**Background**

A municipal sewer authority is tendering for a tethered, wheeled crawler that carries a camera through its pipes, so that crews can judge joints, cracks and side connections without digging or entry. The pipes are 300 to 1,500 mm in bore, and the bore stays the same over a run. Crews lower the crawler by rope through 600 mm manholes. Their reels exist already.

**Goals**

- Hold the camera within 25 mm of the pipe's centre in bores of 300 to 600 mm.
- Look square at the wall anywhere round the bore, and show the tether when backing.
- Travel at 15 m/min or more in every bore.
- Climb 30 degrees. On the level, drag 120 m of tether, taken as 50 N.
- Weigh 10 kg or less without tether, for one person to carry.
- Cost the maker no more than €5,000 each, at 200 a year.

**Constraints**

- Length at most 650 mm, ready to launch with the tether connected.
- IP68, for work ten metres under water, in grit and sewage. No explosion protection is asked.
- The reel gives 60 V, at most 8 A; rated draw 185 W. Its tether is 7 mm thick, with an aramid braid, two supply cores of 1.5 mm² and two thin pairs. It is 60 m long, 120 m at most.
- A crawler that has lost power must come back by its tether, pulled with up to 490 N.
- The lowering point must take a snatch of 300 N.
- Crews must be able to open and repair it without cutting wires.

The maker is a mid-sized instrument and machine builder with machining, sheet metal and assembly of its own. It buys castings, forgings, mouldings, extrusions, springs, gears, heat treatment, coatings and populated circuit boards from regular suppliers.

---

**1. What the smallest and largest pipes demand**

In a 300 mm pipe the crawler rides on the outer edges of its tyres, 104 mm from the centre plane. The pipe's centre then lies 122 mm above the tyres' lowest line and the crown 272 mm. In a 600 mm pipe the centre is at 290 mm. With 25 mm allowed at each end, the camera must rise by at least 290 − 122 − 50 = 118 mm, yet fold under that crown.

Climbing 30 degrees at an estimated 10.9 kg takes 10.9 × 9.81 × 0.5 = 53 N. With 50 N of tether drag added, the wheels need 103 N × 0.075 m = 7.7 N m between them.

**2. Two motors, four driven wheels**

One motor per side steers by speed difference. Four wheel motors would double the motors and bridges, against the cost aim.

- **Motor position.** Motor and shaft are 100 mm long and the bay is 54 mm wide, so they can't lie across it. Both lie lengthwise on the centre line, and each turns one axle through a stock 20:30 bevel pair. The left motor drives the left front axle and the right one the right rear, so both sides share all their parts.
- **Linking the axles.** Five spur gears, module 1.25 with 47 teeth, span the 235 mm wheelbase. Three equal gears would be 117.5 mm across, too tall for a 70 mm hull. A chain would need tensioning in a sealed chamber.
- **Torque.** 0.094 N m × 64 × 0.8 gives 4.8 N m at the gearhead, which is rated for 10. The bevels raise it to 6.8 N m per side after losses, 13.6 in all against the 7.7 needed. The current limit allows 13 N m per side for obstacles.
- **Structure at 13 N m.** If one wheel takes it all, the axle sees about 91 MPa, counted on its 9 mm across flats. A spur gear's tooth carries 13 / 0.0294 = 442 N, about 126 MPa at its root. The bevels carry more: 13 / 0.0158 = 820 N at their mean radius, about 330 MPa at the pinion's root, so they are bought hardened.
- **Speed.** 5,100 rpm / 96 = 53 rpm. On the tyre's 123 mm outer edge that is still 20 m/min.

There is no holding brake, because the tether must be able to turn the wheels. A 50 ohm resistor burns what the motors generate in slowing; without power two relays short the motors' windings, which then take it.

**3. A lift that folds over the hull**

A vertical slide for 118 mm of travel, with some 50 mm of guide, would stand taller than the 162 mm between hull top and crown in a 300 mm pipe. A single 195 mm arm would tip the head by 37 degrees over that travel. A parallelogram of 195 mm links does neither, and moves the camera axis from 140 to 320 mm.

The bore is constant over a run, so the lift is set by hand. That saves an actuator, its seals and its driver. Two stays push a slider along the rear link, and two knobs clamp it. The head, about 1.6 kg, asks 1.6 × 9.81 × 0.195 = 3.1 N m when folded. The stays act 42 mm from the rear pivot, so they carry 73 N. The slot ends in the rear link are the stops.

**4. Roll and tilt instead of pan and tilt**

Endless roll about the pipe's axis plus tilt can aim at the wall all the way round, and the fork stays slim.

- **Roll.** A 0.2 N m gearmotor drives an 80-tooth gear by a 20-tooth pinion, for about 0.7 N m at 8 rpm. I allow 0.4 N m for two pressure seals and imbalance. Two 6804 bearings carry the hollow spindle, and a 12-way slip ring sits in its tail.
- **Tilt.** A 0.025 N m motor turns a single-start worm on a 44-tooth wheel, for about 0.35 N m after friction. Seals and leads should take under half of that. The lead angle is 3.6 degrees, so the worm holds the pose without current. A disc spring clamps the wheel, which slips at about 1.1 N m (an estimate) when the camera is knocked. Stops stand at 97 degrees each way, and the controller halts at 95.

**5. Keeping ten metres of water out**

All housings share 0.3 bar of dry gas, and a pressure sensor reports leaks. Two thin walls are the most stressed. The side cover is 2 mm over a 59 mm span: 0.75 × 0.1 × 59² / 2² = 65 MPa. The fork's cheek cover is 1.5 mm over 46 mm at its widest: 71 MPa by the same sum. Both are low for 6061-T6. Axles and spindle each run in two pressure seals set back to back, on hardened, ground 420 stainless.

**6. Materials and processes at 200 a year**

- **Housings** are milled from 6061-T6 and anodised. Casting tools would be spread over only 200 hulls a year, and every seal face would still need machining. Milling asks for round inner corners and pockets open to one side.
- **Axles, hubs, spindle and trunnions** are turned from 420 stainless, hardened, and ground where seals, bearings or close fits need it. The wheel nut's 9.4 kN gives 9,400 / 32 = 290 MPa in the axle's thread relief, and about 390 with the twist of tightening, so the axle bar is bought quenched and tempered.
- **Spur gears** are hobbed from 42CrMo4 and hardened. The roll gear is brass, and the worm wheel phosphor bronze.
- **Links and stays** are laser-cut from 2 mm 304 sheet with reamed eyes; the rear link is also folded.
- **Screws, pins and tether fittings** are turned from 303.
- **Tyres** are moulded in natural rubber and bonded to rims that are turned and milled from 6061-T6. At 800 a year a simple mould pays. They taper from 150 to 123 mm to lie on a round wall. The rim's outer wall is 3 mm thick inboard of the spokes and 4 mm from there out, where 9.5 mm would add 0.23 kg over four wheels. With 320 N, three times the crawler's weight, midway between two spokes, it sees 320 × 47 / 8 / 48 = 39 MPa.
- **The lowering bail** is bent from 6 mm 301 spring wire.

Bought in: motors, bevels, bearings, seals, glass, lamps, cameras, slip ring, glands, valve and fasteners.

**7. Power and wires**

At 120 m the tether's loop is 2.8 ohm. The rated 185 W draws 3.7 A and leaves 49.5 V, enough for 48 V motors. With both drives at their limit and all lamps on, 6.4 A leaves 42 V.

Each motor has a relay on the main board, which shorts its three phases when the tether brings no power. The coils are fed ahead of a blocking diode, so what the motors feed back can't hold the relays open.

The tether's braid is anchored behind a washer in the plug. A flat keys the plug, so a wrongly turned one stops before pins or thread meet. The head cable loops between the links. The camera's leads pass through a hollow trunnion. Every lead has a plug at its board, so the head comes apart uncut.

**8. Assembly and service**

1. Press the idler pins in; fit axles, gears and bevel wheels.
2. Raise each motor on its bulkhead through the belly; dowel and screw it.
3. Fit the idlers, grease, close the side covers and add the seal carriers.
4. Fit socket, valve and main board. Plug in the deck housing's leads while it is held 60 mm up, then lower it. Close the belly.
5. Mount bail, rear link, slider and stays.
6. Build camera, fork and head base on the bench; hang the head and add the front links.
7. Fit the wheels and plug in the tether. Fill with gas and test for leaks.

The belly plate gives access to the motors, and the cheek covers to the tilt drive.

**9. Check against the brief**

The lighter hull, spokes and spur gears, the plugs for spot lamps and tether cores and the longer head cable, called for below, aren't in the model that follows yet. Weight, repair, cost, the head cable, the tests named below, among them those of the bail and of creeping without power, and the buyer's answers, first on large pipes, hold up its release.

| Target | Verdict |
|---|---|
| Camera within 25 mm of centre, 300–600 mm | Met: 18 mm high in 300 mm, centred from about 330 mm |
| Pipes to 1,500 mm | Passes, but the camera is centred only to about 650 mm; lighting to be tested |
| Square view all round | Met in bores to 600 mm: endless roll, 95 degrees of tilt. At 600 mm the camera is set 25 mm below centre, where its axis passes 26 mm ahead of the front tyres; on centre it would only just clear them. Near full lift the hull hides the floor below the camera, so in larger pipes the lift must be set lower. Missed there: set at 290 − 25 = 265 mm, as in a 600 mm pipe, the camera is 746 − 265 = 481 mm low at 1,500 mm, up to 40 degrees off square. Does the buyer accept that, or want a second, taller lift for large pipes priced? |
| View of the tether | Met: rear camera and two lamps; 1 m back the tether lies at most 10 degrees below the lens's axis |
| 15 m/min | Met: 20 m/min at worst |
| 30 degrees; 50 N drag | Torque met; grip to be tested, as the slope needs a friction of 0.58 |
| 10 kg | Missed: about 10.9 kg with the tether plug. Hull, spokes and spur gears must lose 0.9 kg, plus what relays and plugs may add and a reserve for the estimate; how thin they can go has to be worked out |
| 650 mm length | Met: 577 mm to the end of the plug's bend relief, about 592 with the camera tilted |
| 600 mm manhole | Not shown: hung level, it leaves 23 mm for the tether to bend up. Its hanging angle, and whether it passes tail down, must be worked out from the mass centre and tried |
| IP68 at 10 m | Walls met; seals to be tested, also in grit, and stainless screws in anodised aluminium for corrosion in sewage |
| 60 V, 8 A, 185 W | Current met: 6.4 A at the limit. Through 120 m, 185 W at the crawler takes 60 × 3.7 = 222 W from the reel. Which end does the buyer's 185 W mean? If the reel's, drives or lamps must be held lower |
| 490 N haul | Braid anchor to be tested, and wheel drag with the motor windings shorted |
| 300 N snatch | To be tested: up to 150 N × 44 mm / 21.2 mm³ = 311 MPa in the bail |
| Repair without cutting wires | Missed in part: it opens, and boards, motors and cameras change, by plugs; a spot lamp must be unsoldered, and the tether's contacts are potted with their wires. The spot lamps need plugs and holes that pass them, the tether's cores small plugs behind their potted contacts; fit and sealing have to be tested |
| €5,000 | Not costed, which must be done before release; the hand-set lift, two motors, shared parts and lack of casting tools serve it |

Weak spots, all still open:

- The bail's pivot lies ahead of the mass centre, so the crawler hangs tail down. The tether must be held as a second line to level it. Either the bail's lugs move back, or the buyer has to agree to two lines.
- At the estimated mass, 300 N is 2.8 times the weight. Lifting gear needs four times, 4 × 107 = 428 N. That puts up to 214 × 44 / 21.2 = 444 MPa in the 6 mm bail, where 5 mm wire would see about 770. Bail, lugs and screws must still be tested to 428 N, and strengthened if they fail.
- With no brake, a crawler without power moves down a slope until the tether holds it. Uphill of the crew nothing holds it, and running free it could hit someone at the manhole. The relays short the motor windings so that it only creeps; how fast has to be tested at 30 degrees.
- The head cable has just enough length for full lift and must not be cut shorter. A longer one, with room for its loop when folded, has to be worked out.

design.py (build123d, millimetres) builds the pieces and their assembly, and ends with product, the parts list, where each made piece names the folder of its shop programs. Its other words: bodies: what moves as one, the first standing still; joins: how the copies of a body hold; joints: a tree, each at 0 in the pose drawn; stops: copies that meet at the end of a range; loops: pins that close a linkage; couples: gears, screws, belts and cables; rolls: how it runs on the floor; cables: drawn only; order: each copy with the way it comes from, and how far; show: about six seconds of the product at work; along: threaded on before the wire is fixed; bends: pressed aside as the other moves; yearly: how many are made in a year; spec: the ratings, loads, sizes and flows of such a product; drives: what moves each axis; tools: tool points with their payload. Part 1 of 4:

FILE: design.py
"""Tethered four-wheel pipe inspection crawler with a hand-set lift and a roll-and-tilt camera head."""

from functools import cache
from math import acos, asin, atan, atan2, cos, degrees, hypot, pi, radians, sin, sqrt, tan

from build123d import *


# The nose points to -x. Sizes named _Y are measured from the centre plane.
BOTH = (-1, 1)
FRONT, REAR, LEFT, RIGHT, UP, DOWN = (-1, 0, 0), (1, 0, 0), (0, -1, 0), (0, 1, 0), (0, 0, 1), (0, 0, -1)
LEAD_IN = 0.3
PRESS = 0.03  # interference of press fits
BEARING_PRESS = 0.008  # interference of an outer ring that turns
SLIP = 0.02  # play of a shaft in a bearing or hub
END_PLAY = 0.2  # of an axle between its bearings, and of a link on its pivot

# ---- Threads and seals
PITCH = {1.6: 0.35, 2: 0.4, 2.5: 0.45, 3: 0.5, 4: 0.7, 5: 0.8, 6: 1, 8: 1.25}  # ISO 261 coarse
CLEARANCE = {1.6: 1.8, 2: 2.4, 2.5: 2.9, 3: 3.4, 4: 4.5}  # ISO 273 medium
CAP_HEAD = {1.6: (3, 1.5), 2: (3.8, 1.5), 2.5: (4.5, 2), 3: (5.5, 2.5)}  # ISO 4762: head, key
SUNK_HEAD = 2.24  # ISO 10642: head over thread
CORD, FINE_CORD = 1.5, 1
LIP_PRESS, SEAL_PRESS = 0.6, 0.2  # of a lip seal on its shaft and in its bore
GROOVE = {CORD: (2, 1.15), FINE_CORD: (1.5, 0.75)}  # width and depth of a face groove
GLAND_THREAD, GLAND_PITCH, GLAND_REACH, GLAND_L = 12, 1.5, 5, 14  # EN 60423 M12
CABLE_D = 7
CABLE_BOW = (-26, -4, 187)  # where the head cable stands upright between the links; its length keeps its bends over 3.5 diameters at full lift

# ---- Ball bearings: bore, outside, width, inner ring's outside
AXLE_BEARING = (12, 28, 8, 17.1)  # 6001
IDLER_BEARING = (8, 19, 6, 11.5)  # 698
PINION_BEARING = (17, 35, 10, 22.8)  # 6003
ROLL_BEARING = (20, 32, 7, 23.8)  # 6804
TILT_BEARING = (10, 15, 3, 11.6)  # 6700
WORM_BEARING, WORM_FLANGE = (3, 8, 3, 4.6), (9.5, 0.7)  # F693
AXLE_SEAL, ROLL_SEAL = (12, 22, 5), (22, 30, 4)  # short-lipped pressure seals, in pairs back to back
TILT_SEAL, TILT_LIP_PRESS = (10, 14, 3), 0.4  # one lip against water and grit, one against the gas, grease between them

# ---- Wheels
TYRE_D, TYRE_W, TYRE_Y = 150, 40, 64
TYRE_OUTER_D, TYRE_FLAT, TYRE_RIBS, TREAD_W, TREAD_DEPTH = 123, 12, 30, 6.5, 4
RIM_FLANGE_D, RIM_FLANGE_T, RIM_D, RIM_BORE, RIM_MOUTH = 125, 3, 98, 90, 100
RIM_CONE_D, RIM_CONE_Z, RIM_ROOM = 107, 15, 92
SPOKES, SPOKE_W, SPOKE_SLOT, SPOKE_Z = 5, 12.5, 8, (22, 36)
SPOKE_SLOT_R, WINDOW_R, WINDOW_ROOT_R = (19.5, 34.5), 4.5, 6
HUB_D, HUB_Z, HUB_PROUD, NUT_SEAT_D, NUT_SEAT_Z, RIM_HOLE = 29, 14, 1, 23, 30.5, 8.5
# The wheel nut takes 15 N m, 9.4 kN: 330 MPa between the hardened steel hub and the axle's hardened shoulder, 65 MPa under the washer on the rim
STEEL_HUB_D, STEEL_HUB_FLATS, STEEL_HUB_R, STEEL_HUB_Z, HUB_FLATS_Z, HUB_SHOULDER, HUB_PLAY = 20, 16, 3.1, (9, 13.5, 28), 15.5, 25.5, 0.1
HUB_FLATS_D, HUB_FLATS_R = 11.8, 2.1  # the round corners of the hub's flatted bore clear the edges of the axle's flats
BOND = 0.05
AXLE_Z = TYRE_D / 2

# ---- Drive train
GEAR_MODULE, GEAR_TEETH, GEAR_W, GEAR_Y, BACKLASH = 1.25, 47, 7, 39.5, 0.12
GEAR_STEP = GEAR_MODULE * GEAR_TEETH
GEAR_HOLES, GEAR_HOLE_D, GEAR_HOLE_R, GEAR_HUB_DS = 7, 14, 18.5, (17, 21)
AXLE_X = 2 * GEAR_STEP
GEAR_XS = [k * GEAR_STEP for k in range(-2, 3)]
IDLER_XS = GEAR_XS[1:-1]
AXLE_D, AXLE_Y, AXLE_COLLAR_D, AXLE_COLLAR_Y, AXLE_THREAD = 12, (7, 106), 15, (49.5, 51), 8
WHEEL_SEAT_D, AXLE_FLATS, AXLE_CONE_Y = 11, 9, (77, 79)  # the seals' lips clear the wheel's seat and ride up the cone
AXLE_BAR = "1.4021 +QT800"  # EN 10088-3: 420 that is sold quenched and tempered, as the threaded end carries the wheel nut's preload
AXLE_CLIP = (11.5, 15.7, 1)  # DIN 471 12: groove, outside, thickness
KEY_W, KEY_DEPTH, KEYWAY_DEPTH = 4, 2.5, 1.8  # DIN 6885
GEAR_KEY_L, GEAR_KEY_Y, BEVEL_KEY_L, BEVEL_KEY_Y = 10, 44.25, 16, 19  # forms B and A
MOTOR_KEY_W, MOTOR_KEY_L, MOTOR_KEY_DEPTH, MOTOR_KEY_AT = 3, 20, 1.8, 13  # DIN 6885 A
IDLER_PIN_Y, IDLER_COLLAR_D, IDLER_COLLAR_T = (29, 55.8), 11, 1.5  # the side cover keeps the pins from walking out
CLIP_GROOVE_D, CLIP_T = 6, 0.7  # DIN 6799 6
BEVEL_MODULE, BEVEL_TEETH, BEVEL_FACE = 1.25, (20, 30), 7
PINION_SHOULDER_D, PINION_END, PINION_SCREW_AT = 20, 36, 33.3  # from the cones' apex
BEVEL_HUB_D, BEVEL_HUB_Y, BEVEL_SPACER_D = 22, (10, 28), 16
# 0.094 N m x 64 x 0.8 is 4.8 N m at the gearhead and 6.8 at the wheels; at the bridge's limit of 2.5 A, 9.1 and 13, with 90 MPa on the motor's key
MOTOR_D, MOTOR_L, GEARHEAD_L, MOTOR_SHAFT_D, MOTOR_SHAFT_L, MOTOR_FLAT, MOTOR_PILOT_D, MOTOR_SCREW_R = 42, 76, 54, 10, 24, 4, 25, 16
BULKHEAD_X, BULKHEAD_T, BULKHEAD_WEB, BULKHEAD_TOP, FOOT_T, KEY_WINDOW = 79, 18, 4.5, 20.5, 9, (11, 5)
FOOT_SCREWS = [(s * 23.5, along) for along in (3.5, 14.5) for s in BOTH]  # across the motor, and along it from its face
FOOT_DOWELS, FOOT_DOWEL = [(s * 23.5, BULKHEAD_T / 2) for s in BOTH], (3, 20, 7)  # ISO 2338: diameter, length, depth in the hull
CARRIER_Y, CARRIER_D, CARRIER_FLANGE_D, CARRIER_FLANGE_T = (50.5, 72), 34, 54, 5
CARRIER_SCREWS, CARRIER_SCREW_R, CARRIER_RING = 6, 23, 36
AXLE_SEALS_Y = AXLE_COLLAR_Y[1] + AXLE_BEARING[2] + 1

# ---- Hull, about the middle of the axles
HULL_L, HULL_H, HULL_Y, HULL_CHAMFER = 305, 70, 50, 10
NOSE_OUT, NOSE_Y = 3, 30
NEST_X, NEST_Y, NEST_Z = -122, 34, 23  # the folded head lies in it
BAY_L, BAY_Y, BAY_TOP, BAY_LOW, BAY_R = 276, 27, 31, 20.5, 8.5
PILLAR_X, PILLAR_Y, PILLAR_Z = (80, 97), 20, -12  # the bulkheads hang from these
CHAMBER_R, CHAMBER_Y, SIDE_SEAL_R = 31.1, 39, 33.05
RELIEF_L, RELIEF_H, RELIEF_Y, PIN_BOSS_D = 198, 37, 29.5, 15
COVER_T, COVER_EDGE_R, COVER_LIP, COVER_WALL = 8, 3, 1.5, 2
COVER_SCREW_Z, CORNER_SCREW = 31, (144.5, 27)
COVER_SCREWS = [(x + GEAR_STEP / 2, s * COVER_SCREW_Z) for x in GEAR_XS[:-1] for s in BOTH] + [(a * CORNER_SCREW[0], b * CORNER_SCREW[1]) for a in BOTH for b in BOTH]
BELLY_L, BELLY_W, BELLY_T, BELLY_R = 283, 76, 3, 6.5
BELLY_SCREWS = [(x, s * 33.5) for x in (-135, -81, -27, 27, 81, 135) for s in BOTH]
WIRE_WAY = (129, 16, 40)  # x, length, width
RESISTOR_X, RESISTOR_SIZE, RESISTOR_HOLE = 100, (21, 16, 5), 5.5  # TO-247, screwed to the bay's ceiling
BUFFER, BUFFER_AT = (20, 4.5), (-137, 11)  # under the folded head
SOCKET_Z, TEST_PLUG_Y, TEST_PLUG_Z = 13, 21, 23
HULL_TOP = AXLE_Z + HULL_H / 2

# ---- Deck housing, heights from the hull's top
DECK_X, DECK_Y, DECK_T = (-4, 150), 42, 4.5
DECK_SCREWS = [(x, s * 36) for x in (2, 49, 97, 144) for s in BOTH]
STEP_X, STEP_Y, STEP_H, STEP_WIDENS = 6.5, 28.5, 20, (44, 49)
TOWER_X, TOWER_Y, TOWER_H = (67, 146), 31, 51
DECK_ROOM_X, DECK_ROOM_Y, DECK_ROOF = (10, 137), 25.5, 2.5
DECK_GLAND_Z, REAR_CAMERA_Z = 39, 30
MAIN_BOARD_X, MAIN_BOARD_W, BOARD_T, SPACER_H = (12, 120), 48, 1.6, 3
HEAT_PAD_X, HEAT_PAD_Y = (14, 30), (1, 15)  # under the 24 V converter
MAIN_BOARD_HOLES = [(x, s * 20) for x in (16, 116) for s in BOTH]
MAIN_PLUGS = {"tether": (113, 0), "left motor": (90.3, -19), "right motor": (90.3, 19), "head": (86, 0), "rear camera": (102, 0), "left lamp": (106.2, -20), "right lamp": (106.2, 20), "brake": (113.5, 12.5)}

# ---- Tether plug, along its axis from the hull's rear face
SOCKET_D, SOCKET_L, SOCKET_FLATS, SOCKET_THREAD, COUPLING_THREAD = 25, 22, 22, 18, 24
PLUG_FLANGE_D, PLUG_FLANGE_T, PLUG_D, PLUG_TAIL_D, PLUG_L = 22, 3, 20, 17.5, 41
# The nose is keyed by a flat. Turned wrong, it stops at the key 9.5 short, where neither the pins nor the ring's thread can reach
PLUG_NOSE_D, PLUG_NOSE_L, PLUG_SEAL_L, PLUG_KEY_D, PLUG_KEY_FLAT, PLUG_KEY_R, PLUG_GAP = 18, 16, 6, 17, 6.8, 2.6, 0.5
PLUG_RING_Z = (-4, -2)  # groove of its O-ring
INSERT_D, INSERT_FLAT, INSERT_L, PIN_L = 12, 5.35, 10, 5
CONTACTS = [(0, s * 3, 1.6) for s in BOTH] + [(a * 3, b * 1.3, 1) for a in BOTH for b in BOTH]  # x, y, diameter: supply, then bus and video
RING_D, RING_L, RING_OVER, RING_FLUTES = 30, 20, 9, 8
SNAP_RING_Z, SNAP_RING, SNAP_GROOVE_D = 11.3, (21.5, 1.2), 19  # keeps the coupling ring on the plug
SPRING_L, SPRING_COILS, SPRING_D = 48, 34, (14.5, 12.5)
TEST_PLUG_THREAD, TEST_PLUG_FLATS, TEST_PLUG_H, TEST_PLUG_REACH = 8, 12, 7, 10
VALVE_L, VALVE_CAP = 23, (10, 11)
TEST_PLUG_SEAT_D = TEST_PLUG_THREAD + 2 * CORD + 0.2
TEST_PLUG_NECK = ((TEST_PLUG_THREAD, -2), (6.4, -2), (6.4, 0))  # the thread's undercut

# ---- Lift
LINK_L, LIFT_ANGLE, LIFT_LOW, LIFT_STROKE = 195, 46.5, 0.5, 180
FRONT_PIVOT, REAR_PIVOT = (29.5, 123.5), (74.5, 154.5)  # x, z
SHEET_T, LINK_W, LINK_KNEE = 2, 15, (16.5, 15)
STAY_L, STAY_W = 118.5, 17
PIVOT_D, PIVOT_THREAD, PIVOT_HEAD_D, PIVOT_HEAD_H, REST_HEAD_H, PIVOT_REACH = 6, 5, 10, 3, 11.5, 7
BUSH_D, BUSH_L, BUSH_FLANGE_D, BUSH_FLANGE_T = 7, 2.4, 11, 0.5
STAY_Y, LINK_Y = STEP_Y + BUSH_FLANGE_T + END_PLAY / 2, TOWER_Y + BUSH_FLANGE_T + END_PLAY
PIVOT_HEAD_Y = LINK_Y + SHEET_T + END_PLAY
EAR_R, WEB_H, WEB_X, BEND_R = 8.5, 13, (31, 172), 2
WEB_ARCH, WEB_NOTCH = (42, 78), (25, 113)  # width, and where each cut-out ends
SLIDER_SLOT_W, SLIDER_HEAD_D, SLIDER_X, SLIDER_DROP = 6.4, 9, (-15, 6), 5
SLIDER_SUNK, GRIP_WASHER, GRIP_SUNK = 2.5, (4.3, 10, 1), 0.8  # of the screws' shoulders and the friction washers in the slider
KNOB_Y, KNOB_BACK, KNOB_D, KNOB_H, KNOB_NECK_D, KNOB_NECK_H, KNOB_THREAD = 21, 9, 14, 5, 8, 6, 4
BAIL_D, BAIL_PIVOT, BAIL_Y, BAIL_END_Y, BAIL_LEG, BAIL_TIP_ANGLE, BAIL_R = 6, (-54, 120.5), 44, 17.5, 281, 35, 9
BAIL_TIP = BAIL_LEG + BAIL_Y * tan(radians(BAIL_TIP_ANGLE))
LUG_Y, LUG_T, LUG_L, LUG_FOOT, LUG_R, LUG_SCREW_X, BAIL_THREAD_L = 31.5, 9, 30, 4, 6, 11, 10.5

# ---- Head base, x from the lamps' face, z from the roll axis
HEAD_PIVOT = (11.8, -14.5)
POD_Y, POD_Z, POD_D, POD_T, POD_CHAMFER, VALLEY_Z = 24, 43, 31, 17, 0.6, 46
HEAD_Y, HEAD_Z, HEAD_NOTCH, HEAD_SEAM = TOWER_Y, 38, (20, 32.5), 30
BEZEL_THREAD, BEZEL_T, BEZEL_PROUD, BEZEL_MOUTH, LAMP_BORE = 28, 5.5, 0.5, 25.5, 19
LAMP_GLASS, LAMP_FLOOR, LAMP_SCREW_Z, LAMP_SCREW_D, LAMP_SCREW_H = (26, 3), 14.5, 37.5, 6.5, 17
LAMP_SCREW_SEAL_D, LAMP_SCREW_L, LAMP_THREAD_L = 5.5, 6.5, 4.6
LAMP_NOTCH_D, LAMP_NOTCH_ANGLE = 5, 30  # for its wires, each side of its screw
LAMP_WAY, LAMP_WAY_D = (13, 23.5), 5  # y, z where a lamp's lead comes into the gear room; its 2-way JST SH plug is 4.1 over the corners
HOUSING_LOW, HOUSING_HIGH, HOUSING_STEP_Z, HOUSING_FLANGE, HOUSING_ROOM = 23, 33.5, -8.5, 5.5, 18
BOSS_D, BOSS_Z, BOSS_L, HEAD_GLAND_Z = 23, 26, 50, -18
LOOP_ROOM_Y, LOOP_ROOM_Z, LOOP_ROOM_X = (-19, 6), (-5.5, 14), 31  # for the head cable's plug and slack
HEAD_PORT = (14, 2)  # y, z of the head's test plug
HOUSING_SCREWS = [(a * 26, b * 27.5) for a in BOTH for b in BOTH]
HEAD_SEAL = ((27.3, 14), (15, 35.3))  # corners of the seal's line
COLLAR_D, COLLAR_T, COLLAR_PILOT, COLLAR_SCREW_R, COLLAR_RING = 56, 11, 1.5, 24, 36
COLLAR_FLOOR, ROLL_SPACER, ROLL_ROOM_X, ROLL_ROOM_D, PINION_ROOM_D = 0.8, 4, 21, 43, 13
ROLL_MODULE, ROLL_TEETH, ROLL_GEAR_W, FINE_BACKLASH = 0.5, (20, 80), 4, 0.04
ROLL_CENTRES = ROLL_MODULE * sum(ROLL_TEETH) / 2
ROLL_MOTOR_D, ROLL_MOTOR_L, ROLL_MOTOR_SCREW_Y, SMALL_SHAFT_D = 16, 43, 5.5, 3
SPINDLE_FLANGE_D, SPINDLE_FLANGE_T, SPINDLE_SCREW_R, SPINDLE_PILOT_D, SPINDLE_FLAT, SPINDLE_END, SPINDLE_BORE = 40, 3.5, 15.5, 12, 9, 28.5, 9
SPINDLE_SHOULDER_D = 21.2  # the seals' lips ride up from it
SLIP_RING_D, SLIP_RING_L, SLIP_RING_SCREW_R, SLIP_ROTOR_D, SLIP_ROTOR_L = 12.5, 16, 9, 6, 5
ROTOR_BUSH, VENT_W = (SLIP_ROTOR_D - 0.3, SPINDLE_BORE + 0.2, SLIP_ROTOR_L - 1), 2.5  # its slit, 4 mm2, lets the dry gas through to fork and camera
PLATE_T, PLATE_Y, PLATE_Z, PLATE_PILOT, POST_H = 3, 24.5, 15, 1.2, 5
PLATE_SCREWS = [(a * 21.5, b * 11) for a in BOTH for b in BOTH]
HEAD_BOARD_HOLES, HEAD_BOARD_WAY = [(-20.5, 0), (20.5, 0), (0, -27.5)], 7
HEAD_BOARD_OUTLINE = [(-23, 14), (-24, 12), (-24, -12), (-13, -31.5), (13, -31.5), (24, -12), (24, 12), (23, 14)]
HEAD_PLUGS = {"head cable": (-5.5, 8), "slip ring": (9.5, -2), "roll motor": (8.9, 10.2), "roll switch": (-6.8, -27.2), "upper lamp": (18.5, 10.2), "lower lamp": (13, -19.9)}  # all on its open face
BOARD_NOTCH, BOARD_NOTCH_D = (15.3, -27.5), 7  # the leads from under the head board come up through these
MAGNET_D, MAGNET_T, ROLL_MAGNET_R, HALL_SIZE, HALL_POCKET = 3, 2, 15.5, (4, 3, 1.5), (5.2, 3.7)
ROLL_BEARING_XS = (COLLAR_PILOT, COLLAR_PILOT + ROLL_BEARING[2] + ROLL_SPACER)
ROLL_GEAR_X = ROLL_BEARING_XS[1] + ROLL_BEARING[2]
ROLL_HUB_L = 2

# ---- Fork and camera, about the tilt axis
TILT_X, TILT_STOP = -88.5, 97  # the controller halts two degrees before the stops
FORK_X, FORK_Y, FORK_Z, FORK_GAP_Y, FORK_ROOT, FORK_NOSE_R = (-18, 77), 29, 28, 19.5, 33, 10
CHEEK_T, CHEEK_EDGE_R, CHEEK_WALL = 7, 5, 1.5
CHEEK_SCREWS = [(x, s * 23.5) for x in (-9, 32, 73) for s in BOTH]
CHEEK_ROOM_X, CHEEK_ROOM_Z, CHEEK_FLOOR_Y, CHEEK_BOSS_Y, CHEEK_ROOM_R = (-13.5, 67), 18.5, 22, 26, 5.5
CHEEK_BULGE_X, CHEEK_BULGE_Z, CHEEK_BULGE_RUN = (0, 23), 23, 5
# The bore passes the camera's 3-way JST SH plug, 4.9 over its corners, and then the spot lamps' 2-way one
TRUNNION_D, TRUNNION_BORE, TRUNNION_COLLAR, TRUNNION_FLAT, SCREW_FLAT_W = 10, 5.3, (11.5, 0.3), 4.1, 3.2
# Nose and seat are thinner than the seal's lips, which ride up a cone; the nose's O-ring passes the set screw's hole untouched, and enters its bore by a cone
NOSE_D, NOSE_YS, TRUNNION_SEAT_D, TRUNNION_CONE_Y, RING_CONE_ANGLE, RING_CONE_OPENS = 8.5, (11, 14.5), 9.5, (19.2, 20), 30, 0.8
NOSE_RING, NOSE_RING_Y, TRUNNION_GROOVE_W, TRUNNION_SCREW_Y, TRUNNION_SCREW_Z, TRUNNION_SCREW_WAY = 7, 12.8, 1.4, 16.2, 10, 3.2
SPOT_FACE_W, SPOT_FACE_Z = 5, 20  # under the camera shell, for the drill of each set screw to start on
TILT_SEAL_Y, TILT_BEARING_Y, GRIT_GAP_D = 20.3, 26.5, 10.5  # the seal's inner face, behind a narrow gap, and the bearing's outer face
TILT_BOSS_D = {-1: 18, 1: 19}  # left and right
LEAD_GROOVE_W, LEAD_GROOVE_R = 5, 3.1  # in the right cheek's inner face: the camera's leads lie in it while the camera slides in
TRUNNION_SHOULDER = TILT_BEARING_Y + TRUNNION_COLLAR[1]
STOP_LUG, STOP_LUG_Y, STOP_POST_D, STOP_POST_R = (12, 4), 28.5, 5, 11.5  # the lug's reach and width
STOP_POST_ANGLE = TILT_STOP + degrees(asin((STOP_LUG[1] + STOP_POST_D) / 2 / STOP_POST_R))
TILT_MAGNET = (8, 13, 2.5)
FORK_BOARD_X, FORK_BOARD_Z, FORK_BOARD_HOLES = (10, 38), 15, [(17, s * 11.5) for s in BOTH]
FORK_PLUGS = {"slip ring": (34.5, -4), "tilt motor": (34.5, 9), "camera": (24, 3.5), "spot lamps": (24, -3.5)}  # x, z
WORM_MODULE, WORM_D, WORM_L, WORM_HUB, WHEEL_TEETH, WHEEL_W, WORM_SLOPE = 0.5, 8, 8, (6.5, 4), 44, 4, 35
WORM_ENDS, WORM_END_D = (-6.2, 8.7), 4.4  # its thrust faces
WORM_CENTRES, WORM_LEAD = (WORM_D + WORM_MODULE * WHEEL_TEETH) / 2, pi * WORM_MODULE
WHEEL_Y = 26.8
WORM_Y = WHEEL_Y + WHEEL_W / 2
# The wheel is a slip clutch: a disc spring of 520 N holds it on the trunnion's flange up to 1.1 N m
CLUTCH_D, CLUTCH_Y, CLUTCH_SPRING, CLUTCH_SPRING_H, CLUTCH_THREAD, CLUTCH_PITCH, CLUTCH_NUT, CLUTCH_END = 16, 28, (8.2, 18, 0.7), 0.9, 8, 0.75, (11, 2.2), 34.2
FRAME_WALL, FRAME_HALF, FRAME_RAIL, FRAME_RAIL_T, FRAME_NOTCH, LEDGE_OUT = 3.1, 5.5, (5, 11.5), 4.5, (-0.2, 8.7), 6.3  # from the worm's axis
FRAME_SCREWS, FRAME_DOWELS, FRAME_DOWEL = [(8.5, 2), (8.5, 6.5)], [(8.5, -2), (8.5, 10.5)], (2, 6, 3)  # outside the worm and along it
FRAME_ENDS = (WORM_ENDS[0] - WORM_FLANGE[1] - FRAME_WALL, WORM_ENDS[1] + WORM_FLANGE[1] + FRAME_WALL)
TILT_MOTOR, TILT_MOTOR_AT, TILT_MOTOR_SCREW, BRACKET_T = (12, 10, 24), 16.5, 4.5, 2
BRACKET_EAR, BRACKET_SCREW = (26, 8, 2.5), (10, 19.5)  # span, length, thickness; across and along the worm
SHELL_X, SHELL_Y, SHELL_Z, SHELL_R, SHELL_WALL, CAP_R = (-17, 8), 19, 30, 12, 9, 31.5
SHELL_ROOM, CAP_ROOM, SHELL_SEAL, CAP_SCREW_Z = (23, 43), (25, 38, 12), (34.5, 46.1, 9), 26.5
FACE_T, FACE_D, FACE_LOBE_D, FACE_LAMP_AT, FACE_SCREW_AT = 3, 29, 18, 20, 11.5
SPOT_WAY_D, SLEEVE_BORE, SLEEVE_L = 2.5, 1.8, 4
LENS_GLASS, SPOT_GLASS, SPOT_D, SPOT_DEPTH = (18, 2), (12, 2), 7, 6
LENS_THREAD, LENS_PITCH, LENS_FLAT, LENS_NUT, LENS_WALL = 10, 0.5, 4.3, (12.5, 2), 4.5  # a flat keeps the camera upright, and a ring nut holds it


# ---------------------------------------------------------------- The lift's geometry
def slider_at(angle):
    """How far the slider's pin stands from the channel's lower pivot at a lift angle."""
    dx, dz = (b - a for a, b in zip(FRONT_PIVOT, REAR_PIVOT))
    k = dz * sin(radians(angle)) - dx * cos(radians(angle))
    return sqrt(k * k + STAY_L**2 - dx * dx - dz * dz) - k


def along_link(pivot, length):
    return pivot[0] - length * cos(radians(LIFT_ANGLE)), pivot[1] + length * sin(radians(LIFT_ANGLE))


LIFT_HIGH = degrees(asin(sin(radians(LIFT_LOW)) + LIFT_STROKE / LINK_L))
SLOT_ENDS = (slider_at(LIFT_HIGH), slider_at(LIFT_LOW))
SLIDER_AT = slider_at(LIFT_ANGLE)
FRONT_TOP, REAR_TOP, STAY_TOP = along_link(FRONT_PIVOT, LINK_L), along_link(REAR_PIVOT, LINK_L), along_link(REAR_PIVOT, SLIDER_AT)
STAY_ANGLE = degrees(atan2(STAY_TOP[1] - FRONT_PIVOT[1], FRONT_PIVOT[0] - STAY_TOP[0]))
HOUSING_PIVOT = (HEAD_PIVOT[0] + REAR_PIVOT[0] - FRONT_PIVOT[0] - HEAD_SEAM, HEAD_PIVOT[1] + REAR_PIVOT[1] - FRONT_PIVOT[1])
REST_DX, REST_DZ = (b - a for a, b in zip(BAIL_PIVOT, REAR_PIVOT))
BAIL_ANGLE = degrees(atan2(REST_DZ, REST_DX) + asin((BAIL_D + PIVOT_HEAD_D) / 2 / hypot(REST_DX, REST_DZ)))
NOSE_DX, NOSE_DZ = HULL_L / 2 - HULL_CHAMFER + BAIL_PIVOT[0], BAIL_PIVOT[1] - HULL_TOP
BAIL_SWING = 180 + degrees(atan2(NOSE_DZ, NOSE_DX) - asin(BAIL_D / 2 / hypot(NOSE_DX, NOSE_DZ))) - BAIL_ANGLE


# ---------------------------------------------------------------- Sketches and hole features
def circle_of(radius, count, first=0):
    return [(radius * cos(radians(first + 360 * k / count)), radius * sin(radians(first + 360 * k / count))) for k in range(count)]


def across(y):
    """A plane with x and z as they are, at y; its normal points to -y."""
    return Plane.XZ.offset(-y)


def section(*corners):
    """The half section of a turned piece, from corners (diameter, z) or (diameter, z, chamfer)."""
    spots, points = [Vector(c[0] / 2, c[1]) for c in corners], []
    for k, (corner, spot) in enumerate(zip(corners, spots)):
        beside = (spots[k - 1], spots[(k + 1) % len(spots)])
        points += [spot + (other - spot).normalized() * corner[2] for other in beside] if len(corner) > 2 else [spot]
    with BuildSketch(Plane.XZ) as half:
        Polygon(*points, align=None)
    return half.sketch


def rounded(plane, u, v, radius):
    """A rectangle from u[0] to u[1] and v[0] to v[1] with round corners."""
    with BuildSketch(plane) as outline:
        with Locations((sum(u) / 2, sum(v) / 2)):
            RectangleRounded(u[1] - u[0], v[1] - v[0], radius)
    return outline.sketch


def band(outline, width):
    """A strip of that width along the edge of an outline."""
    edge = outline.face().outer_wire()
    return Face(edge.offset_2d(width / 2), [edge.offset_2d(-width / 2)])


@cache
def cutter(*corners):
    """What a hole takes out: corners (diameter, depth) from its mouth to its floor."""
    with BuildPart() as tool:
        revolve(section((0, 0), *[(d, -depth) for d, depth in corners], (0, -corners[-1][1])), Axis.Z)
    return tool.part


def plain(d, depth):
    return cutter((d, 0), (d, depth))


def seat(d, depth, *further):
    """A bore with a lead-in, and further steps (diameter, depth) behind it."""
    corners = [(d + 2 * LEAD_IN, 0), (d, LEAD_IN), (d, depth)]
    for step, deeper in further:
        corners += [(step, corners[-1][1]), (step, deeper)]
    return cutter(*corners)


def tapped(d, depth):
    """A blind thread, drilled two pitches deeper."""
    return cutter((d, 0), (d, depth), (d - PITCH[d], depth), (d - PITCH[d], depth + 2 * PITCH[d]))


def dowelled(d, depth):
    """A blind reamed hole, drilled a little deeper."""
    return cutter((d, 0), (d, depth + 0.3), (d - 0.2, depth + 0.3), (d - 0.2, depth + 1.3))


def test_port(depth):
    """A thread with a seat for an O-ring, drilled through to a room."""
    sunk, deep, core = GROOVE[CORD][1], TEST_PLUG_REACH + 2, TEST_PLUG_THREAD - PITCH[TEST_PLUG_THREAD]
    return cutter((TEST_PLUG_SEAT_D, 0), (TEST_PLUG_SEAT_D, sunk), (TEST_PLUG_THREAD, sunk), (TEST_PLUG_THREAD, deep), (core, deep), (core, depth))


def ring_cone(d, depth):
    """The corners of the cone that squeezes an O-ring into a bore of d, from that depth on."""
    return (d + RING_CONE_OPENS, depth), (d, depth + RING_CONE_OPENS / 2 / tan(radians(RING_CONE_ANGLE)))


def counterbored(d, sunk, depth):
    wide = CAP_HEAD[d][0] + 0.5
    return cutter((wide, 0), (wide, sunk), (CLEARANCE[d], sunk), (CLEARANCE[d], depth))


def countersunk(d, depth):
    return cutter((SUNK_HEAD * d, 0), (CLEARANCE[d], (SUNK_HEAD * d - CLEARANCE[d]) / 2), (CLEARANCE[d], depth))


@cache
def ring_groove(bore, cord):
    """The face groove for an O-ring, which lies against its outer wall."""
    (width, depth), outside = GROOVE[cord], bore + 2 * cord + 0.2
    with BuildPart() as tool:
        revolve(section((outside - 2 * width, 0), (outside, 0), (outside, -depth), (outside - 2 * width, -depth)), Axis.Z)
    return tool.part


def holes(tool, facing, points):
    """Sinks a hole feature into a face that looks toward facing, at each point."""
    with Locations(*[Plane(origin=p, z_dir=facing) for p in points]):
        add(tool, mode=Mode.SUBTRACT)


def flank(module, teeth, backlash, radius):
    """Half the angle that an involute tooth of 20 degrees takes up at a radius."""
    pitch_r, pressure = module * teeth / 2, radians(20)
    there = acos(min(pitch_r * cos(pressure) / radius, 1))
    return (pi * module - backlash) / 4 / pitch_r + tan(pressure) - pressure - tan(there) + there


def spur_outline(plane, module, teeth, backlash):
    radii = [module * (teeth / 2 + rise) for rise in (-1.25, 0, 1)]
    spot = lambda r, a: (r * cos(a), r * sin(a))
    with BuildSketch(plane) as outline:
        with BuildLine():
            for k in range(teeth):
                middle, following = 2 * pi * k / teeth, 2 * pi * (k + 1) / teeth
                rising, falling = ([spot(r, middle + s * flank(module, teeth, backlash, r)) for r in radii] for s in BOTH)
                ThreePointArc(*rising)
                Line(rising[2], falling[2])
                ThreePointArc(*falling[::-1])
                Line(falling[0], spot(radii[0], following - flank(module, teeth, backlash, radii[0])))
        make_face()
    return outline.sketch


def flatted_bore(plane, d, flat, corner, sides=(1,)):
    """A bore with a flat on each of those sides of x, and the corners that a cutter leaves."""
    with BuildSketch(plane) as outline:
        Circle(d / 2)
        with Locations(*[(s * (flat + d / 2), 0) for s in sides]):
            Rectangle(d, d, mode=Mode.SUBTRACT)
        fillet([v for v in outline.vertices() if abs(abs(v.X) - flat) < 1e-3 and abs(v.Y) > 1e-3], corner)
    return outline.sketch


def gear_chain(plane, radius, xs=GEAR_XS):
    """The outline round a row of gears, which dips under the cover screws between them."""
    with BuildSketch(plane) as outline:
        with Locations(*[(x, 0) for x in xs]):
            Circle(radius)
        fillet([v for v in outline.vertices() if abs(v.Y) > 1], hypot(GEAR_STEP / 2, COVER_SCREW_Z) - radius)
    return outline.sketch


def head_room(plane, inset):
    """The eight-sided line of the head housing's seal, or a line inside it."""
    (wide, low), (narrow, high) = HEAD_SEAL
    half = [(wide, -low), (wide, low), (narrow, high), (-narrow, high)]
    with BuildSketch(plane) as outline:
        Polygon(*half, *[(-y, -z) for y, z in half], align=None)
        fillet(outline.vertices(), 8)
        if inset:
            offset(amount=-inset)
    return outline.sketch


def head_outline(plane):
    """The section of the head base, with a notch at each corner for the lamp screws."""
    with BuildSketch(plane) as outline:
        Rectangle(2 * HEAD_Y, 2 * HEAD_NOTCH[1])
        Rectangle(2 * HEAD_NOTCH[0], 2 * HEAD_Z)
        fillet([v for v in outline.vertices() if abs(v.X) < HEAD_Y - 1], 2.6)
    return outline.sketch


def cheek_outline(plane):
    with BuildSketch(plane) as outline:
        with Locations((sum(FORK_X) / 2, 0)):
            Rectangle(FORK_X[1] - FORK_X[0], 2 * FORK_Z)
        fillet(outline.vertices().group_by(Axis.X)[0], FORK_NOSE_R)
    return outline.sketch


def cheek_room(plane, more=0):
    """Bulges between the cover's screws, to take the worm's frame."""
    (front, rear), (start, end) = CHEEK_ROOM_X, CHEEK_BULGE_X
    half = [(front, CHEEK_ROOM_Z), (start - CHEEK_BULGE_RUN, CHEEK_ROOM_Z), (start, CHEEK_BULGE_Z), (end, CHEEK_BULGE_Z), (end + CHEEK_BULGE_RUN, CHEEK_ROOM_Z), (rear, CHEEK_ROOM_Z)]
    with BuildSketch(plane) as outline:
        Polygon(*[(x, -z) for x, z in half], *half[::-1], align=None)
        fillet(outline.vertices(), CHEEK_ROOM_R)
        if more:
            offset(amount=more)
    return outline.sketch


def belly_seal_line(plane):
    return rounded(plane, (-BAY_L / 2 - 1.8, BAY_L / 2 + 1.8), (-BAY_Y - 1.8, BAY_Y + 1.8), BAY_R + 1.8)


def deck_seal_line(plane):
    return rounded(plane, (DECK_ROOM_X[0] - 4, DECK_ROOM_X[1] + 4), (-DECK_ROOM_Y - 4, DECK_ROOM_Y + 4), 10.5)


def shell_seal_line(plane):
    return rounded(plane, (-SHELL_SEAL[0] / 2, SHELL_SEAL[0] / 2), (-SHELL_SEAL[1] / 2, SHELL_SEAL[1] / 2), SHELL_SEAL[2])


def camera_port(face, wall):
    """Seats for a camera's window and two lamps' windows, in a row along the x of the plane face."""
    at = lambda u, depth=0: tuple(face.from_local_coords((u, 0, -depth)))
    lamps, way = [s * FACE_LAMP_AT for s in BOTH], tuple(face.z_dir)
    holes(cutter((LENS_GLASS[0] + 0.2, 0), (LENS_GLASS[0] + 0.2, LENS_GLASS[1]), (LENS_NUT[0] + 0.2, LENS_GLASS[1]), (LENS_NUT[0] + 0.2, wall - LENS_WALL)), way, [at(0)])
    extrude(flatted_bore(Plane(face.origin, x_dir=DOWN, z_dir=way), LENS_THREAD + 0.3, LENS_FLAT + 0.03, 1.6), -wall, mode=Mode.SUBTRACT)
    holes(ring_groove(LENS_GLASS[0] - 2 * CORD, CORD), way, [at(0, LENS_GLASS[1])])
    holes(cutter((SPOT_GLASS[0] + 0.2, 0), (SPOT_GLASS[0] + 0.2, SPOT_GLASS[1]), (SPOT_D + 0.2, SPOT_GLASS[1]), (SPOT_D + 0.2, SPOT_DEPTH), (SPOT_WAY_D, SPOT_DEPTH), (SPOT_WAY_D, wall + 3)), way, map(at, lamps))
    holes(ring_groove(SPOT_GLASS[0] - 2 * FINE_CORD, FINE_CORD), way, [at(u, SPOT_GLASS[1]) for u in lamps])
    holes(tapped(2, 5.8), way, [at(s * FACE_SCREW_AT) for s in BOTH])


def on_worm(out, along):
    """The x and z of a point that lies so far outside the worm's axis and so far along it."""
    a, r = radians(WORM_SLOPE), WORM_CENTRES + out
    return r * sin(a) + along * cos(a), along * sin(a) - r * cos(a)


# ---------------------------------------------------------------- Hull
def make_hull():
    x, z, c = HULL_L / 2, HULL_H / 2, HULL_CHAMFER
    nose = x + NOSE_OUT
    with BuildPart() as hull:
        with BuildSketch(Plane.XZ):
            Polygon((-nose, c + NOSE_OUT - z), (c - x, -z), (x - c, -z), (x, c - z), (x, z), (c - x, z), (-nose, z - c - NOSE_OUT), align=None)
        extrude(amount=HULL_Y, both=True)
        # Facets of the nose, and the nest for the folded head
        with BuildSketch():
            Polygon((-nose, -NOSE_Y), (-x, -HULL_Y), (x, -HULL_Y), (x, HULL_Y), (-x, HULL_Y), (-nose, NOSE_Y), align=None)
        extrude(amount=z, both=True, mode=Mode.INTERSECT)
        extrude(rounded(Plane.XY.offset(NEST_Z), (-nose - 10, NEST_X), (-NEST_Y, NEST_Y), 5.5), z, mode=Mode.SUBTRACT)
        # Motor bay, open to the belly
        floor = Plane.XY.offset(BELLY_T - z)
        extrude(rounded(floor, (-BELLY_L / 2 - 0.2, BELLY_L / 2 + 0.2), (-BELLY_W / 2 - 0.2, BELLY_W / 2 + 0.2), BELLY_R), -BELLY_T, mode=Mode.SUBTRACT)
        (near, far), end = PILLAR_X, BAY_L / 2
        for top, span, half in ((PILLAR_Z, (-end, end), BAY_Y), (BAY_LOW, (-end, -far), BAY_Y), (BAY_TOP, (NEST_X + 3, -far), BAY_Y), (BAY_TOP, (-near, near), BAY_Y), (BAY_TOP, (far, end), BAY_Y),
                                (BAY_TOP, (-far - 2 * BAY_R, far + 2 * BAY_R), PILLAR_Y)):
            extrude(rounded(Plane.XY.offset(top), span, (-half, half), BAY_R), -HULL_H, mode=Mode.SUBTRACT)
        holes(tapped(3, 7.8), DOWN, [(s * (BULKHEAD_X + along), v, PILLAR_Z) for s in BOTH for v, along in FOOT_SCREWS])
        holes(dowelled(FOOT_DOWEL[0], FOOT_DOWEL[2]), DOWN, [(s * (BULKHEAD_X + along), v, PILLAR_Z) for s in BOTH for v, along in FOOT_DOWELS])
        extrude(band(belly_seal_line(floor), GROOVE[CORD][0]), GROOVE[CORD][1], dir=UP, mode=Mode.SUBTRACT)
        holes(tapped(3, 6), DOWN, [(u, v, BELLY_T - z) for u, v in BELLY_SCREWS])
        # A gear chamber in each side
        for s in BOTH:
            out = (0, s, 0)
            extrude(gear_chain(across(s * CHAMBER_Y), CHAMBER_R), HULL_Y, dir=out, mode=Mode.SUBTRACT)
            with BuildSketch(across(s * HULL_Y)):
                add(gear_chain(Plane.XY, SIDE_SEAL_R + GROOVE[CORD][0] / 2))
                add(gear_chain(Plane.XY, SIDE_SEAL_R - GROOVE[CORD][0] / 2), mode=Mode.SUBTRACT)
            extrude(amount=-GROOVE[CORD][1], dir=out, mode=Mode.SUBTRACT)
            with BuildSketch(across(s * RELIEF_Y)):
                RectangleRounded(RELIEF_L, RELIEF_H, 5.5)
                with Locations(*[(u, 0) for u in IDLER_XS]):
                    Circle(PIN_BOSS_D / 2, mode=Mode.SUBTRACT)
            extrude(amount=CHAMBER_Y - RELIEF_Y, dir=out, mode=Mode.SUBTRACT)
            holes(seat(AXLE_BEARING[1], AXLE_BEARING[2], (AXLE_BEARING[1] - 4, CHAMBER_Y - BAY_Y + 3)), out, [(u * AXLE_X, s * CHAMBER_Y, 0) for u in BOTH])
            holes(seat(IDLER_BEARING[0], CHAMBER_Y - PILLAR_Y), out, [(u, s * CHAMBER_Y, 0) for u in IDLER_XS])
            holes(tapped(3, 6.2), out, [(u, s * HULL_Y, v) for u, v in COVER_SCREWS])
        # Top: deck, board, brake resistor and bail
        extrude(rounded(Plane.XY.offset(z), (WIRE_WAY[0] - WIRE_WAY[1] / 2, WIRE_WAY[0] + WIRE_WAY[1] / 2), (-WIRE_WAY[2] / 2, WIRE_WAY[2] / 2), 5.5), BAY_TOP - z, mode=Mode.SUBTRACT)
        holes(tapped(3, 6.5), UP, [(u, v, z) for u, v in DECK_SCREWS])
        holes(tapped(3, 7), UP, [(BAIL_PIVOT[0] + u * LUG_SCREW_X, v * LUG_Y, z) for u in BOTH for v in BOTH])
        holes(plain(3, z - BAY_TOP), UP, [(u, v, z) for u, v in [*MAIN_BOARD_HOLES, (RESISTOR_X, 0)]])
        # Tail: tether socket, filling valve and test plug
        holes(plain(SOCKET_THREAD, x - BAY_L / 2 + 1), REAR, [(x, 0, SOCKET_Z)])
        holes(ring_groove(SOCKET_THREAD + 3, CORD), REAR, [(x, 0, SOCKET_Z)])
        holes(test_port(x - end + BAY_R), REAR, [(x, s * TEST_PLUG_Y, TEST_PLUG_Z) for s in BOTH])
    return hull.part


def make_side_cover():
    """Lies on the hull at z = 0; a lip under it locates it in the gear chamber."""
    with BuildPart() as cover:
        with BuildSketch() as outline:
            Rectangle(HULL_L, HULL_H)
            chamfer(outline.vertices(), HULL_CHAMFER)
        extrude(amount=COVER_T)
        fillet(cover.edges().group_by(Axis.Z)[-1], COVER_EDGE_R)
        extrude(gear_chain(Plane.XY, CHAMBER_R - 0.05), -COVER_LIP)
        extrude(gear_chain(Plane.XY.offset(-COVER_LIP), CHAMBER_R - 1.5, IDLER_XS), COVER_LIP + COVER_T - COVER_WALL, mode=Mode.SUBTRACT)
        axles = [(s * AXLE_X, 0, COVER_T) for s in BOTH]
        holes(seat(CARRIER_D, COVER_T + COVER_LIP), UP, axles)
        holes(ring_groove(CARRIER_RING, CORD), UP, axles)
        holes(tapped(3, 5.8), UP, [(x + u, v, z) for x, _, z in axles for u, v in circle_of(CARRIER_SCREW_R, CARRIER_SCREWS)])
        holes(counterbored(3, 3.2, COVER_T), UP, [(u, v, COVER_T) for u, v in COVER_SCREWS])
    return cover.part


def make_belly_plate():
    """Closes the motor bay"""
    with BuildPart() as plate:
        with BuildSketch():
            RectangleRounded(BELLY_L, BELLY_W, BELLY_R)
        extrude(amount=BELLY_T)
        holes(countersunk(3, BELLY_T), UP, [(u, v, BELLY_T) for u, v in BELLY_SCREWS])
    return plate.part

def make_deck_housing():
    """Carries the lift's lower pivots, and covers the main board and the rear camera."""
    pivot_a, pivot_b = (FRONT_PIVOT[0], FRONT_PIVOT[1] - HULL_TOP), (REAR_PIVOT[0], REAR_PIVOT[1] - HULL_TOP)
    with BuildPart() as deck:
        extrude(rounded(Plane.XY, DECK_X, (-DECK_Y, DECK_Y), 3), DECK_T)
        with BuildSketch() as step:
            half = [(STEP_X, STEP_Y), (STEP_WIDENS[0], STEP_Y), (STEP_WIDENS[1], TOWER_Y), (TOWER_X[0] + 5, TOWER_Y)]
            Polygon(*[(x, -y) for x, y in half], *half[::-1], align=None)
            fillet(step.vertices().group_by(Axis.X)[1], 8.5)
        extrude(amount=STEP_H)
        with BuildSketch() as tower:
            with Locations((sum(TOWER_X) / 2, 0)):
                Rectangle(TOWER_X[1] - TOWER_X[0], 2 * TOWER_Y)
            fillet(tower.vertices(), 2)
        extrude(amount=TOWER_H)
        chamfer(deck.edges().group_by(Axis.Z)[-1], 0.8)
        # The room inside, with a boss for each pivot
        room_y = (-DECK_ROOM_Y, DECK_ROOM_Y)
        extrude(rounded(Plane.XY, DECK_ROOM_X, room_y, 6.5), pivot_a[1] - 5, mode=Mode.SUBTRACT)
        with BuildSketch() as low:
            add(rounded(Plane.XY, DECK_ROOM_X, room_y, 6.5))
            with Locations(*[(DECK_ROOM_X[0], s * DECK_ROOM_Y) for s in BOTH]):
                Rectangle(2 * (pivot_a[0] + 5 - DECK_ROOM_X[0]), 2 * (DECK_ROOM_Y - STEP_Y + 12), mode=Mode.SUBTRACT)
            fillet([v for v in low.vertices() if v.X < pivot_a[0] + 6 and abs(v.Y) > DECK_ROOM_Y - 1 or v.X < DECK_ROOM_X[0] + 1], 6.5)
        extrude(amount=STEP_H - DECK_ROOF, mode=Mode.SUBTRACT)
        high_x = (TOWER_X[0] + GLAND_REACH, DECK_ROOM_X[1])
        extrude(rounded(Plane.XY, high_x, room_y, 6.5), pivot_b[1] - 5, mode=Mode.SUBTRACT)
        extrude(rounded(Plane.XY, high_x, (12 - TOWER_Y, TOWER_Y - 12), 6.5), TOWER_H - DECK_ROOF, mode=Mode.SUBTRACT)
        extrude(band(deck_seal_line(Plane.XY), GROOVE[CORD][0]), GROOVE[CORD][1], dir=UP, mode=Mode.SUBTRACT)
        holes(countersunk(3, DECK_T), UP, [(u, v, DECK_T) for u, v in DECK_SCREWS])
        for s in BOTH:
            holes(tapped(PIVOT_THREAD, PIVOT_REACH + 1.2), (0, s, 0), [(pivot_a[0], s * STEP_Y, pivot_a[1]), (pivot_b[0], s * TOWER_Y, pivot_b[1])])
        holes(plain(GLAND_THREAD, GLAND_REACH), FRONT, [(TOWER_X[0], 0, DECK_GLAND_Z)])
        camera_port(Plane((TOWER_X[1], 0, REAR_CAMERA_Z), x_dir=RIGHT, z_dir=REAR), TOWER_X[1] - DECK_ROOM_X[1])
    return deck.part


def make_main_board():
    with BuildPart() as board:
        extrude(rounded(Plane.XY, MAIN_BOARD_X, (-MAIN_BOARD_W / 2, MAIN_BOARD_W / 2), 4), BOARD_T)
        holes(plain(3.2, BOARD_T), UP, [(u, v, BOARD_T) for u, v in MAIN_BOARD_HOLES])
        holes(plain(3, BOARD_T), UP, [(MAIN_PLUGS["tether"][0] + 1.7, s * 2.35, BOARD_T) for s in BOTH])  # pegs of the Micro-Fit socket
    return board.part


# ---------------------------------------------------------------- Drive train
def make_motor_bulkhead():
    """Carries the gearhead, at z = 0, and the pinion's bearing; its foot is dowelled and screwed to the bay's pillars from the belly"""
    sole = PILLAR_Z - FOOT_T
    with BuildPart() as bulkhead:
        with BuildSketch() as upright:
            with Locations((0, sole)):
                Rectangle(2 * PILLAR_Y - 0.1, BULKHEAD_TOP - sole, align=(Align.CENTER, Align.MIN))
            chamfer(upright.vertices().group_by(Axis.Y)[-1], 1)
            with Locations((0, sole)):
                Rectangle(2 * BAY_Y - 0.6, FOOT_T, align=(Align.CENTER, Align.MIN))
        extrude(amount=BULKHEAD_T)
        room, screws = BULKHEAD_T - BULKHEAD_WEB, [(u, v, BULKHEAD_T) for u, v in circle_of(MOTOR_SCREW_R, 4, 45)]
        holes(seat(PINION_BEARING[1], PINION_BEARING[2], (PINION_BEARING[1] - 4, room)), UP, [(0, 0, BULKHEAD_T)])
        holes(seat(MOTOR_PILOT_D + 0.05, BULKHEAD_T), DOWN, [(0, 0, 0)])
        holes(counterbored(3, room, BULKHEAD_T), UP, screws)
        with BuildSketch(across(BULKHEAD_TOP)):  # window for the pinion's set screw
            with Locations((0, AXLE_X - BULKHEAD_X - PINION_SCREW_AT)):
                RectangleRounded(*KEY_WINDOW, 2.1)
        extrude(amount=BULKHEAD_TOP - MOTOR_SHAFT_D, mode=Mode.SUBTRACT)
        holes(plain(CLEARANCE[3], FOOT_T), LEFT, [(u, sole, along) for u, along in FOOT_SCREWS])
        holes(plain(FOOT_DOWEL[0] + SLIP, FOOT_T), LEFT, [(u, sole, along) for u, along in FOOT_DOWELS])
    return bulkhead.part


def make_axle():
    """Its z is the distance from the centre plane; it is turned from quenched and tempered bar, and its skin is hardened from the seals' track, which is ground, out to the wheel's shoulder."""
    d, (inner, tip), (collar_from, collar_to), (track_end, seat_from) = AXLE_D - SLIP / 2, AXLE_Y, AXLE_COLLAR_Y, AXLE_CONE_Y
    shoulder, thread_from, clip_to = TYRE_Y + HUB_SHOULDER, TYRE_Y + NUT_SEAT_Z - 1, BEVEL_HUB_Y[0]
    clip_from = clip_to - AXLE_CLIP[2] - 0.1
    with BuildPart() as axle:
        revolve(section((0, inner), (d, inner, 0.5), (d, clip_from), (AXLE_CLIP[0], clip_from), (AXLE_CLIP[0], clip_to), (d, clip_to), (d, collar_from), (AXLE_COLLAR_D, collar_from), (AXLE_COLLAR_D, collar_to), (d, collar_to),
                        (d, track_end), (WHEEL_SEAT_D, seat_from), (WHEEL_SEAT_D, shoulder, LEAD_IN), (AXLE_THREAD, shoulder),
                        (AXLE_THREAD, thread_from - 2), (6.4, thread_from - 2), (6.4, thread_from), (AXLE_THREAD, thread_from), (AXLE_THREAD, tip, 0.8), (0, tip)), Axis.Z)
        with Locations(*[(s * (AXLE_FLATS / 2 + 2), 0, seat_from) for s in BOTH]):
            Box(4, AXLE_D, HUB_SHOULDER, align=(Align.CENTER, Align.CENTER, Align.MIN), mode=Mode.SUBTRACT)
        with BuildSketch(Plane.YZ.offset(AXLE_D / 2 - KEY_DEPTH)):
            for middle, length in ((GEAR_KEY_Y, GEAR_KEY_L + KEY_W), (BEVEL_KEY_Y, BEVEL_KEY_L)):
                with Locations((0, middle)):
                    SlotOverall(length, KEY_W, rotation=90)
        extrude(amount=AXLE_D, mode=Mode.SUBTRACT)
    return axle.part


def make_axle_gear():
    (low, high), (inner_d, outer_d) = (y - GEAR_Y for y in (CHAMBER_Y, AXLE_COLLAR_Y[0])), GEAR_HUB_DS
    with BuildPart() as gear:
        extrude(spur_outline(Plane.XY, GEAR_MODULE, GEAR_TEETH, BACKLASH), GEAR_W)
        revolve(section((0, low), (inner_d, low), (inner_d, 0), (outer_d, 0), (outer_d, high), (0, high)), Axis.Z)
        holes(seat(AXLE_D, high - low), UP, [(0, 0, high)])
        with Locations((0, 0, low)):
            Box(AXLE_D / 2 + KEYWAY_DEPTH, KEY_W, high - low, align=(Align.MIN, Align.CENTER, Align.MIN), mode=Mode.SUBTRACT)
        holes(plain(GEAR_HOLE_D, GEAR_W), UP, [(u, v, GEAR_W) for u, v in circle_of(GEAR_HOLE_R, GEAR_HOLES, 180)])
    return gear.part


def make_idler_gear():
    with BuildPart() as gear:
        extrude(spur_outline(Plane.XY, GEAR_MODULE, GEAR_TEETH, BACKLASH), GEAR_W)
        holes(seat(IDLER_BEARING[1] - BEARING_PRESS, IDLER_BEARING[2], (IDLER_BEARING[1] - 3, GEAR_W)), UP, [(0, 0, GEAR_W)])
        holes(plain(GEAR_HOLE_D, GEAR_W), UP, [(u, v, GEAR_W) for u, v in circle_of(GEAR_HOLE_R, GEAR_HOLES, 180)])
    return gear.part


def make_idler_pin():
    """Its collar bears on the chamber's floor at z = 0"""
    d, (root, tip), clip = IDLER_BEARING[0], (y - CHAMBER_Y for y in IDLER_PIN_Y), IDLER_COLLAR_T + IDLER_BEARING[2]
    with BuildPart() as pin:
        revolve(section((0, root), (d + PRESS, root, 0.5), (d + PRESS, 0), (IDLER_COLLAR_D, 0), (IDLER_COLLAR_D, IDLER_COLLAR_T), (d - SLIP / 2, IDLER_COLLAR_T), (d - SLIP / 2, clip), (CLIP_GROOVE_D, clip),
                        (CLIP_GROOVE_D, clip + CLIP_T + 0.05), (d - SLIP / 2, clip + CLIP_T + 0.05), (d - SLIP / 2, tip, LEAD_IN), (0, tip)), Axis.Z)
    return pin.part


def make_seal_carrier():
    """Holds the outer axle bearing and two lip seals, behind a narrow gap that keeps grit out; its flange bears on the side cover at z = 0."""
    face = HULL_Y + COVER_T
    inner, outer = (y - face for y in CARRIER_Y)
    bearing_end, seals_end = AXLE_COLLAR_Y[1] + AXLE_BEARING[2] + END_PLAY - face, AXLE_SEALS_Y + 2 * AXLE_SEAL[2] - face
    with BuildPart() as carrier:
        revolve(section((AXLE_BEARING[1], inner, LEAD_IN), (CARRIER_D - SLIP, inner, 0.5), (CARRIER_D - SLIP, 0), (CARRIER_FLANGE_D, 0), (CARRIER_FLANGE_D, CARRIER_FLANGE_T, 0.5), (CARRIER_D, CARRIER_FLANGE_T),
                        (CARRIER_D, outer, 2), (AXLE_D + 0.5, outer), (AXLE_D + 0.5, seals_end), (AXLE_SEAL[1], seals_end), (AXLE_SEAL[1], bearing_end, 0.5), (AXLE_BEARING[1], bearing_end)), Axis.Z)
        holes(plain(CLEARANCE[3], CARRIER_FLANGE_T), UP, [(u, v, CARRIER_FLANGE_T) for u, v in circle_of(CARRIER_SCREW_R, CARRIER_SCREWS)])
    return carrier.part


def steel_hub_outline(z, play=0):
    return flatted_bore(Plane.XY.offset(z), STEEL_HUB_D + 2 * play, STEEL_HUB_FLATS / 2 + play, STEEL_HUB_R + play, BOTH)


def make_wheel_hub():
    """Centres the wheel on the axle's ground journal, takes its flats and shoulder, and drives the rim by two wide flats; z is the rim's"""
    inner, step, outer = STEEL_HUB_Z
    with BuildPart() as hub:
        revolve(section((0, inner), (STEEL_HUB_D + 1, inner, 0.5), (STEEL_HUB_D + 1, step), (0, step)), Axis.Z)
        extrude(steel_hub_outline(step), outer - step)
        holes(seat(AXLE_D + SLIP, HUB_FLATS_Z - inner, (AXLE_THREAD + HUB_PLAY, outer - inner)), DOWN, [(0, 0, inner)])
        extrude(flatted_bore(Plane.XY.offset(HUB_FLATS_Z), HUB_FLATS_D, (AXLE_FLATS + HUB_PLAY) / 2, HUB_FLATS_R, BOTH), HUB_SHOULDER - HUB_FLATS_Z, mode=Mode.SUBTRACT)
    return hub.part


def make_rim():
    """Its inner face is z = 0; the nut clamps its web between the washer and the steel hub."""
    low, high = SPOKE_Z
    with BuildPart() as rim:
        revolve(section((RIM_MOUTH, 0), (RIM_FLANGE_D, 0), (RIM_FLANGE_D, RIM_FLANGE_T), (RIM_CONE_D, RIM_FLANGE_T), (RIM_D, RIM_CONE_Z), (RIM_D, TYRE_W), (RIM_BORE, TYRE_W, 0.5), (RIM_BORE, high),
                        (HUB_D, high), (HUB_D, high + HUB_PROUD), (NUT_SEAT_D, high + HUB_PROUD), (NUT_SEAT_D, NUT_SEAT_Z), (RIM_HOLE, NUT_SEAT_Z), (RIM_HOLE, HUB_Z), (HUB_D, HUB_Z), (HUB_D, low), (RIM_ROOM, low), (RIM_ROOM, HUB_Z)), Axis.Z)
        extrude(steel_hub_outline(HUB_Z, BOND), STEEL_HUB_Z[-1] - HUB_Z, mode=Mode.SUBTRACT)
        # One window between two spokes, and one slot in a spoke
        apex, half = SPOKE_W / 2 / sin(pi / SPOKES), pi / SPOKES
        with BuildSketch(mode=Mode.PRIVATE) as window:
            Polygon((-apex, 0), (-apex - RIM_D * cos(half), RIM_D * sin(half)), (-apex - RIM_D * cos(half), -RIM_D * sin(half)), align=None)
            Circle(RIM_BORE / 2 - 0.5, mode=Mode.INTERSECT)
            fillet(window.vertices().group_by(Axis.X)[-1], WINDOW_ROOT_R)
            fillet([v for v in window.vertices() if hypot(v.X, v.Y) > RIM_BORE / 2 - 1], WINDOW_R)
        with BuildSketch(Plane.XY.offset(low)):
            with PolarLocations(0, SPOKES):
                add(window.sketch)
            with PolarLocations(sum(SPOKE_SLOT_R) / 2, SPOKES):
                SlotCenterToCenter(SPOKE_SLOT_R[1] - SPOKE_SLOT_R[0], SPOKE_SLOT)
        extrude(amount=high - low, mode=Mode.SUBTRACT)
    return rim.part
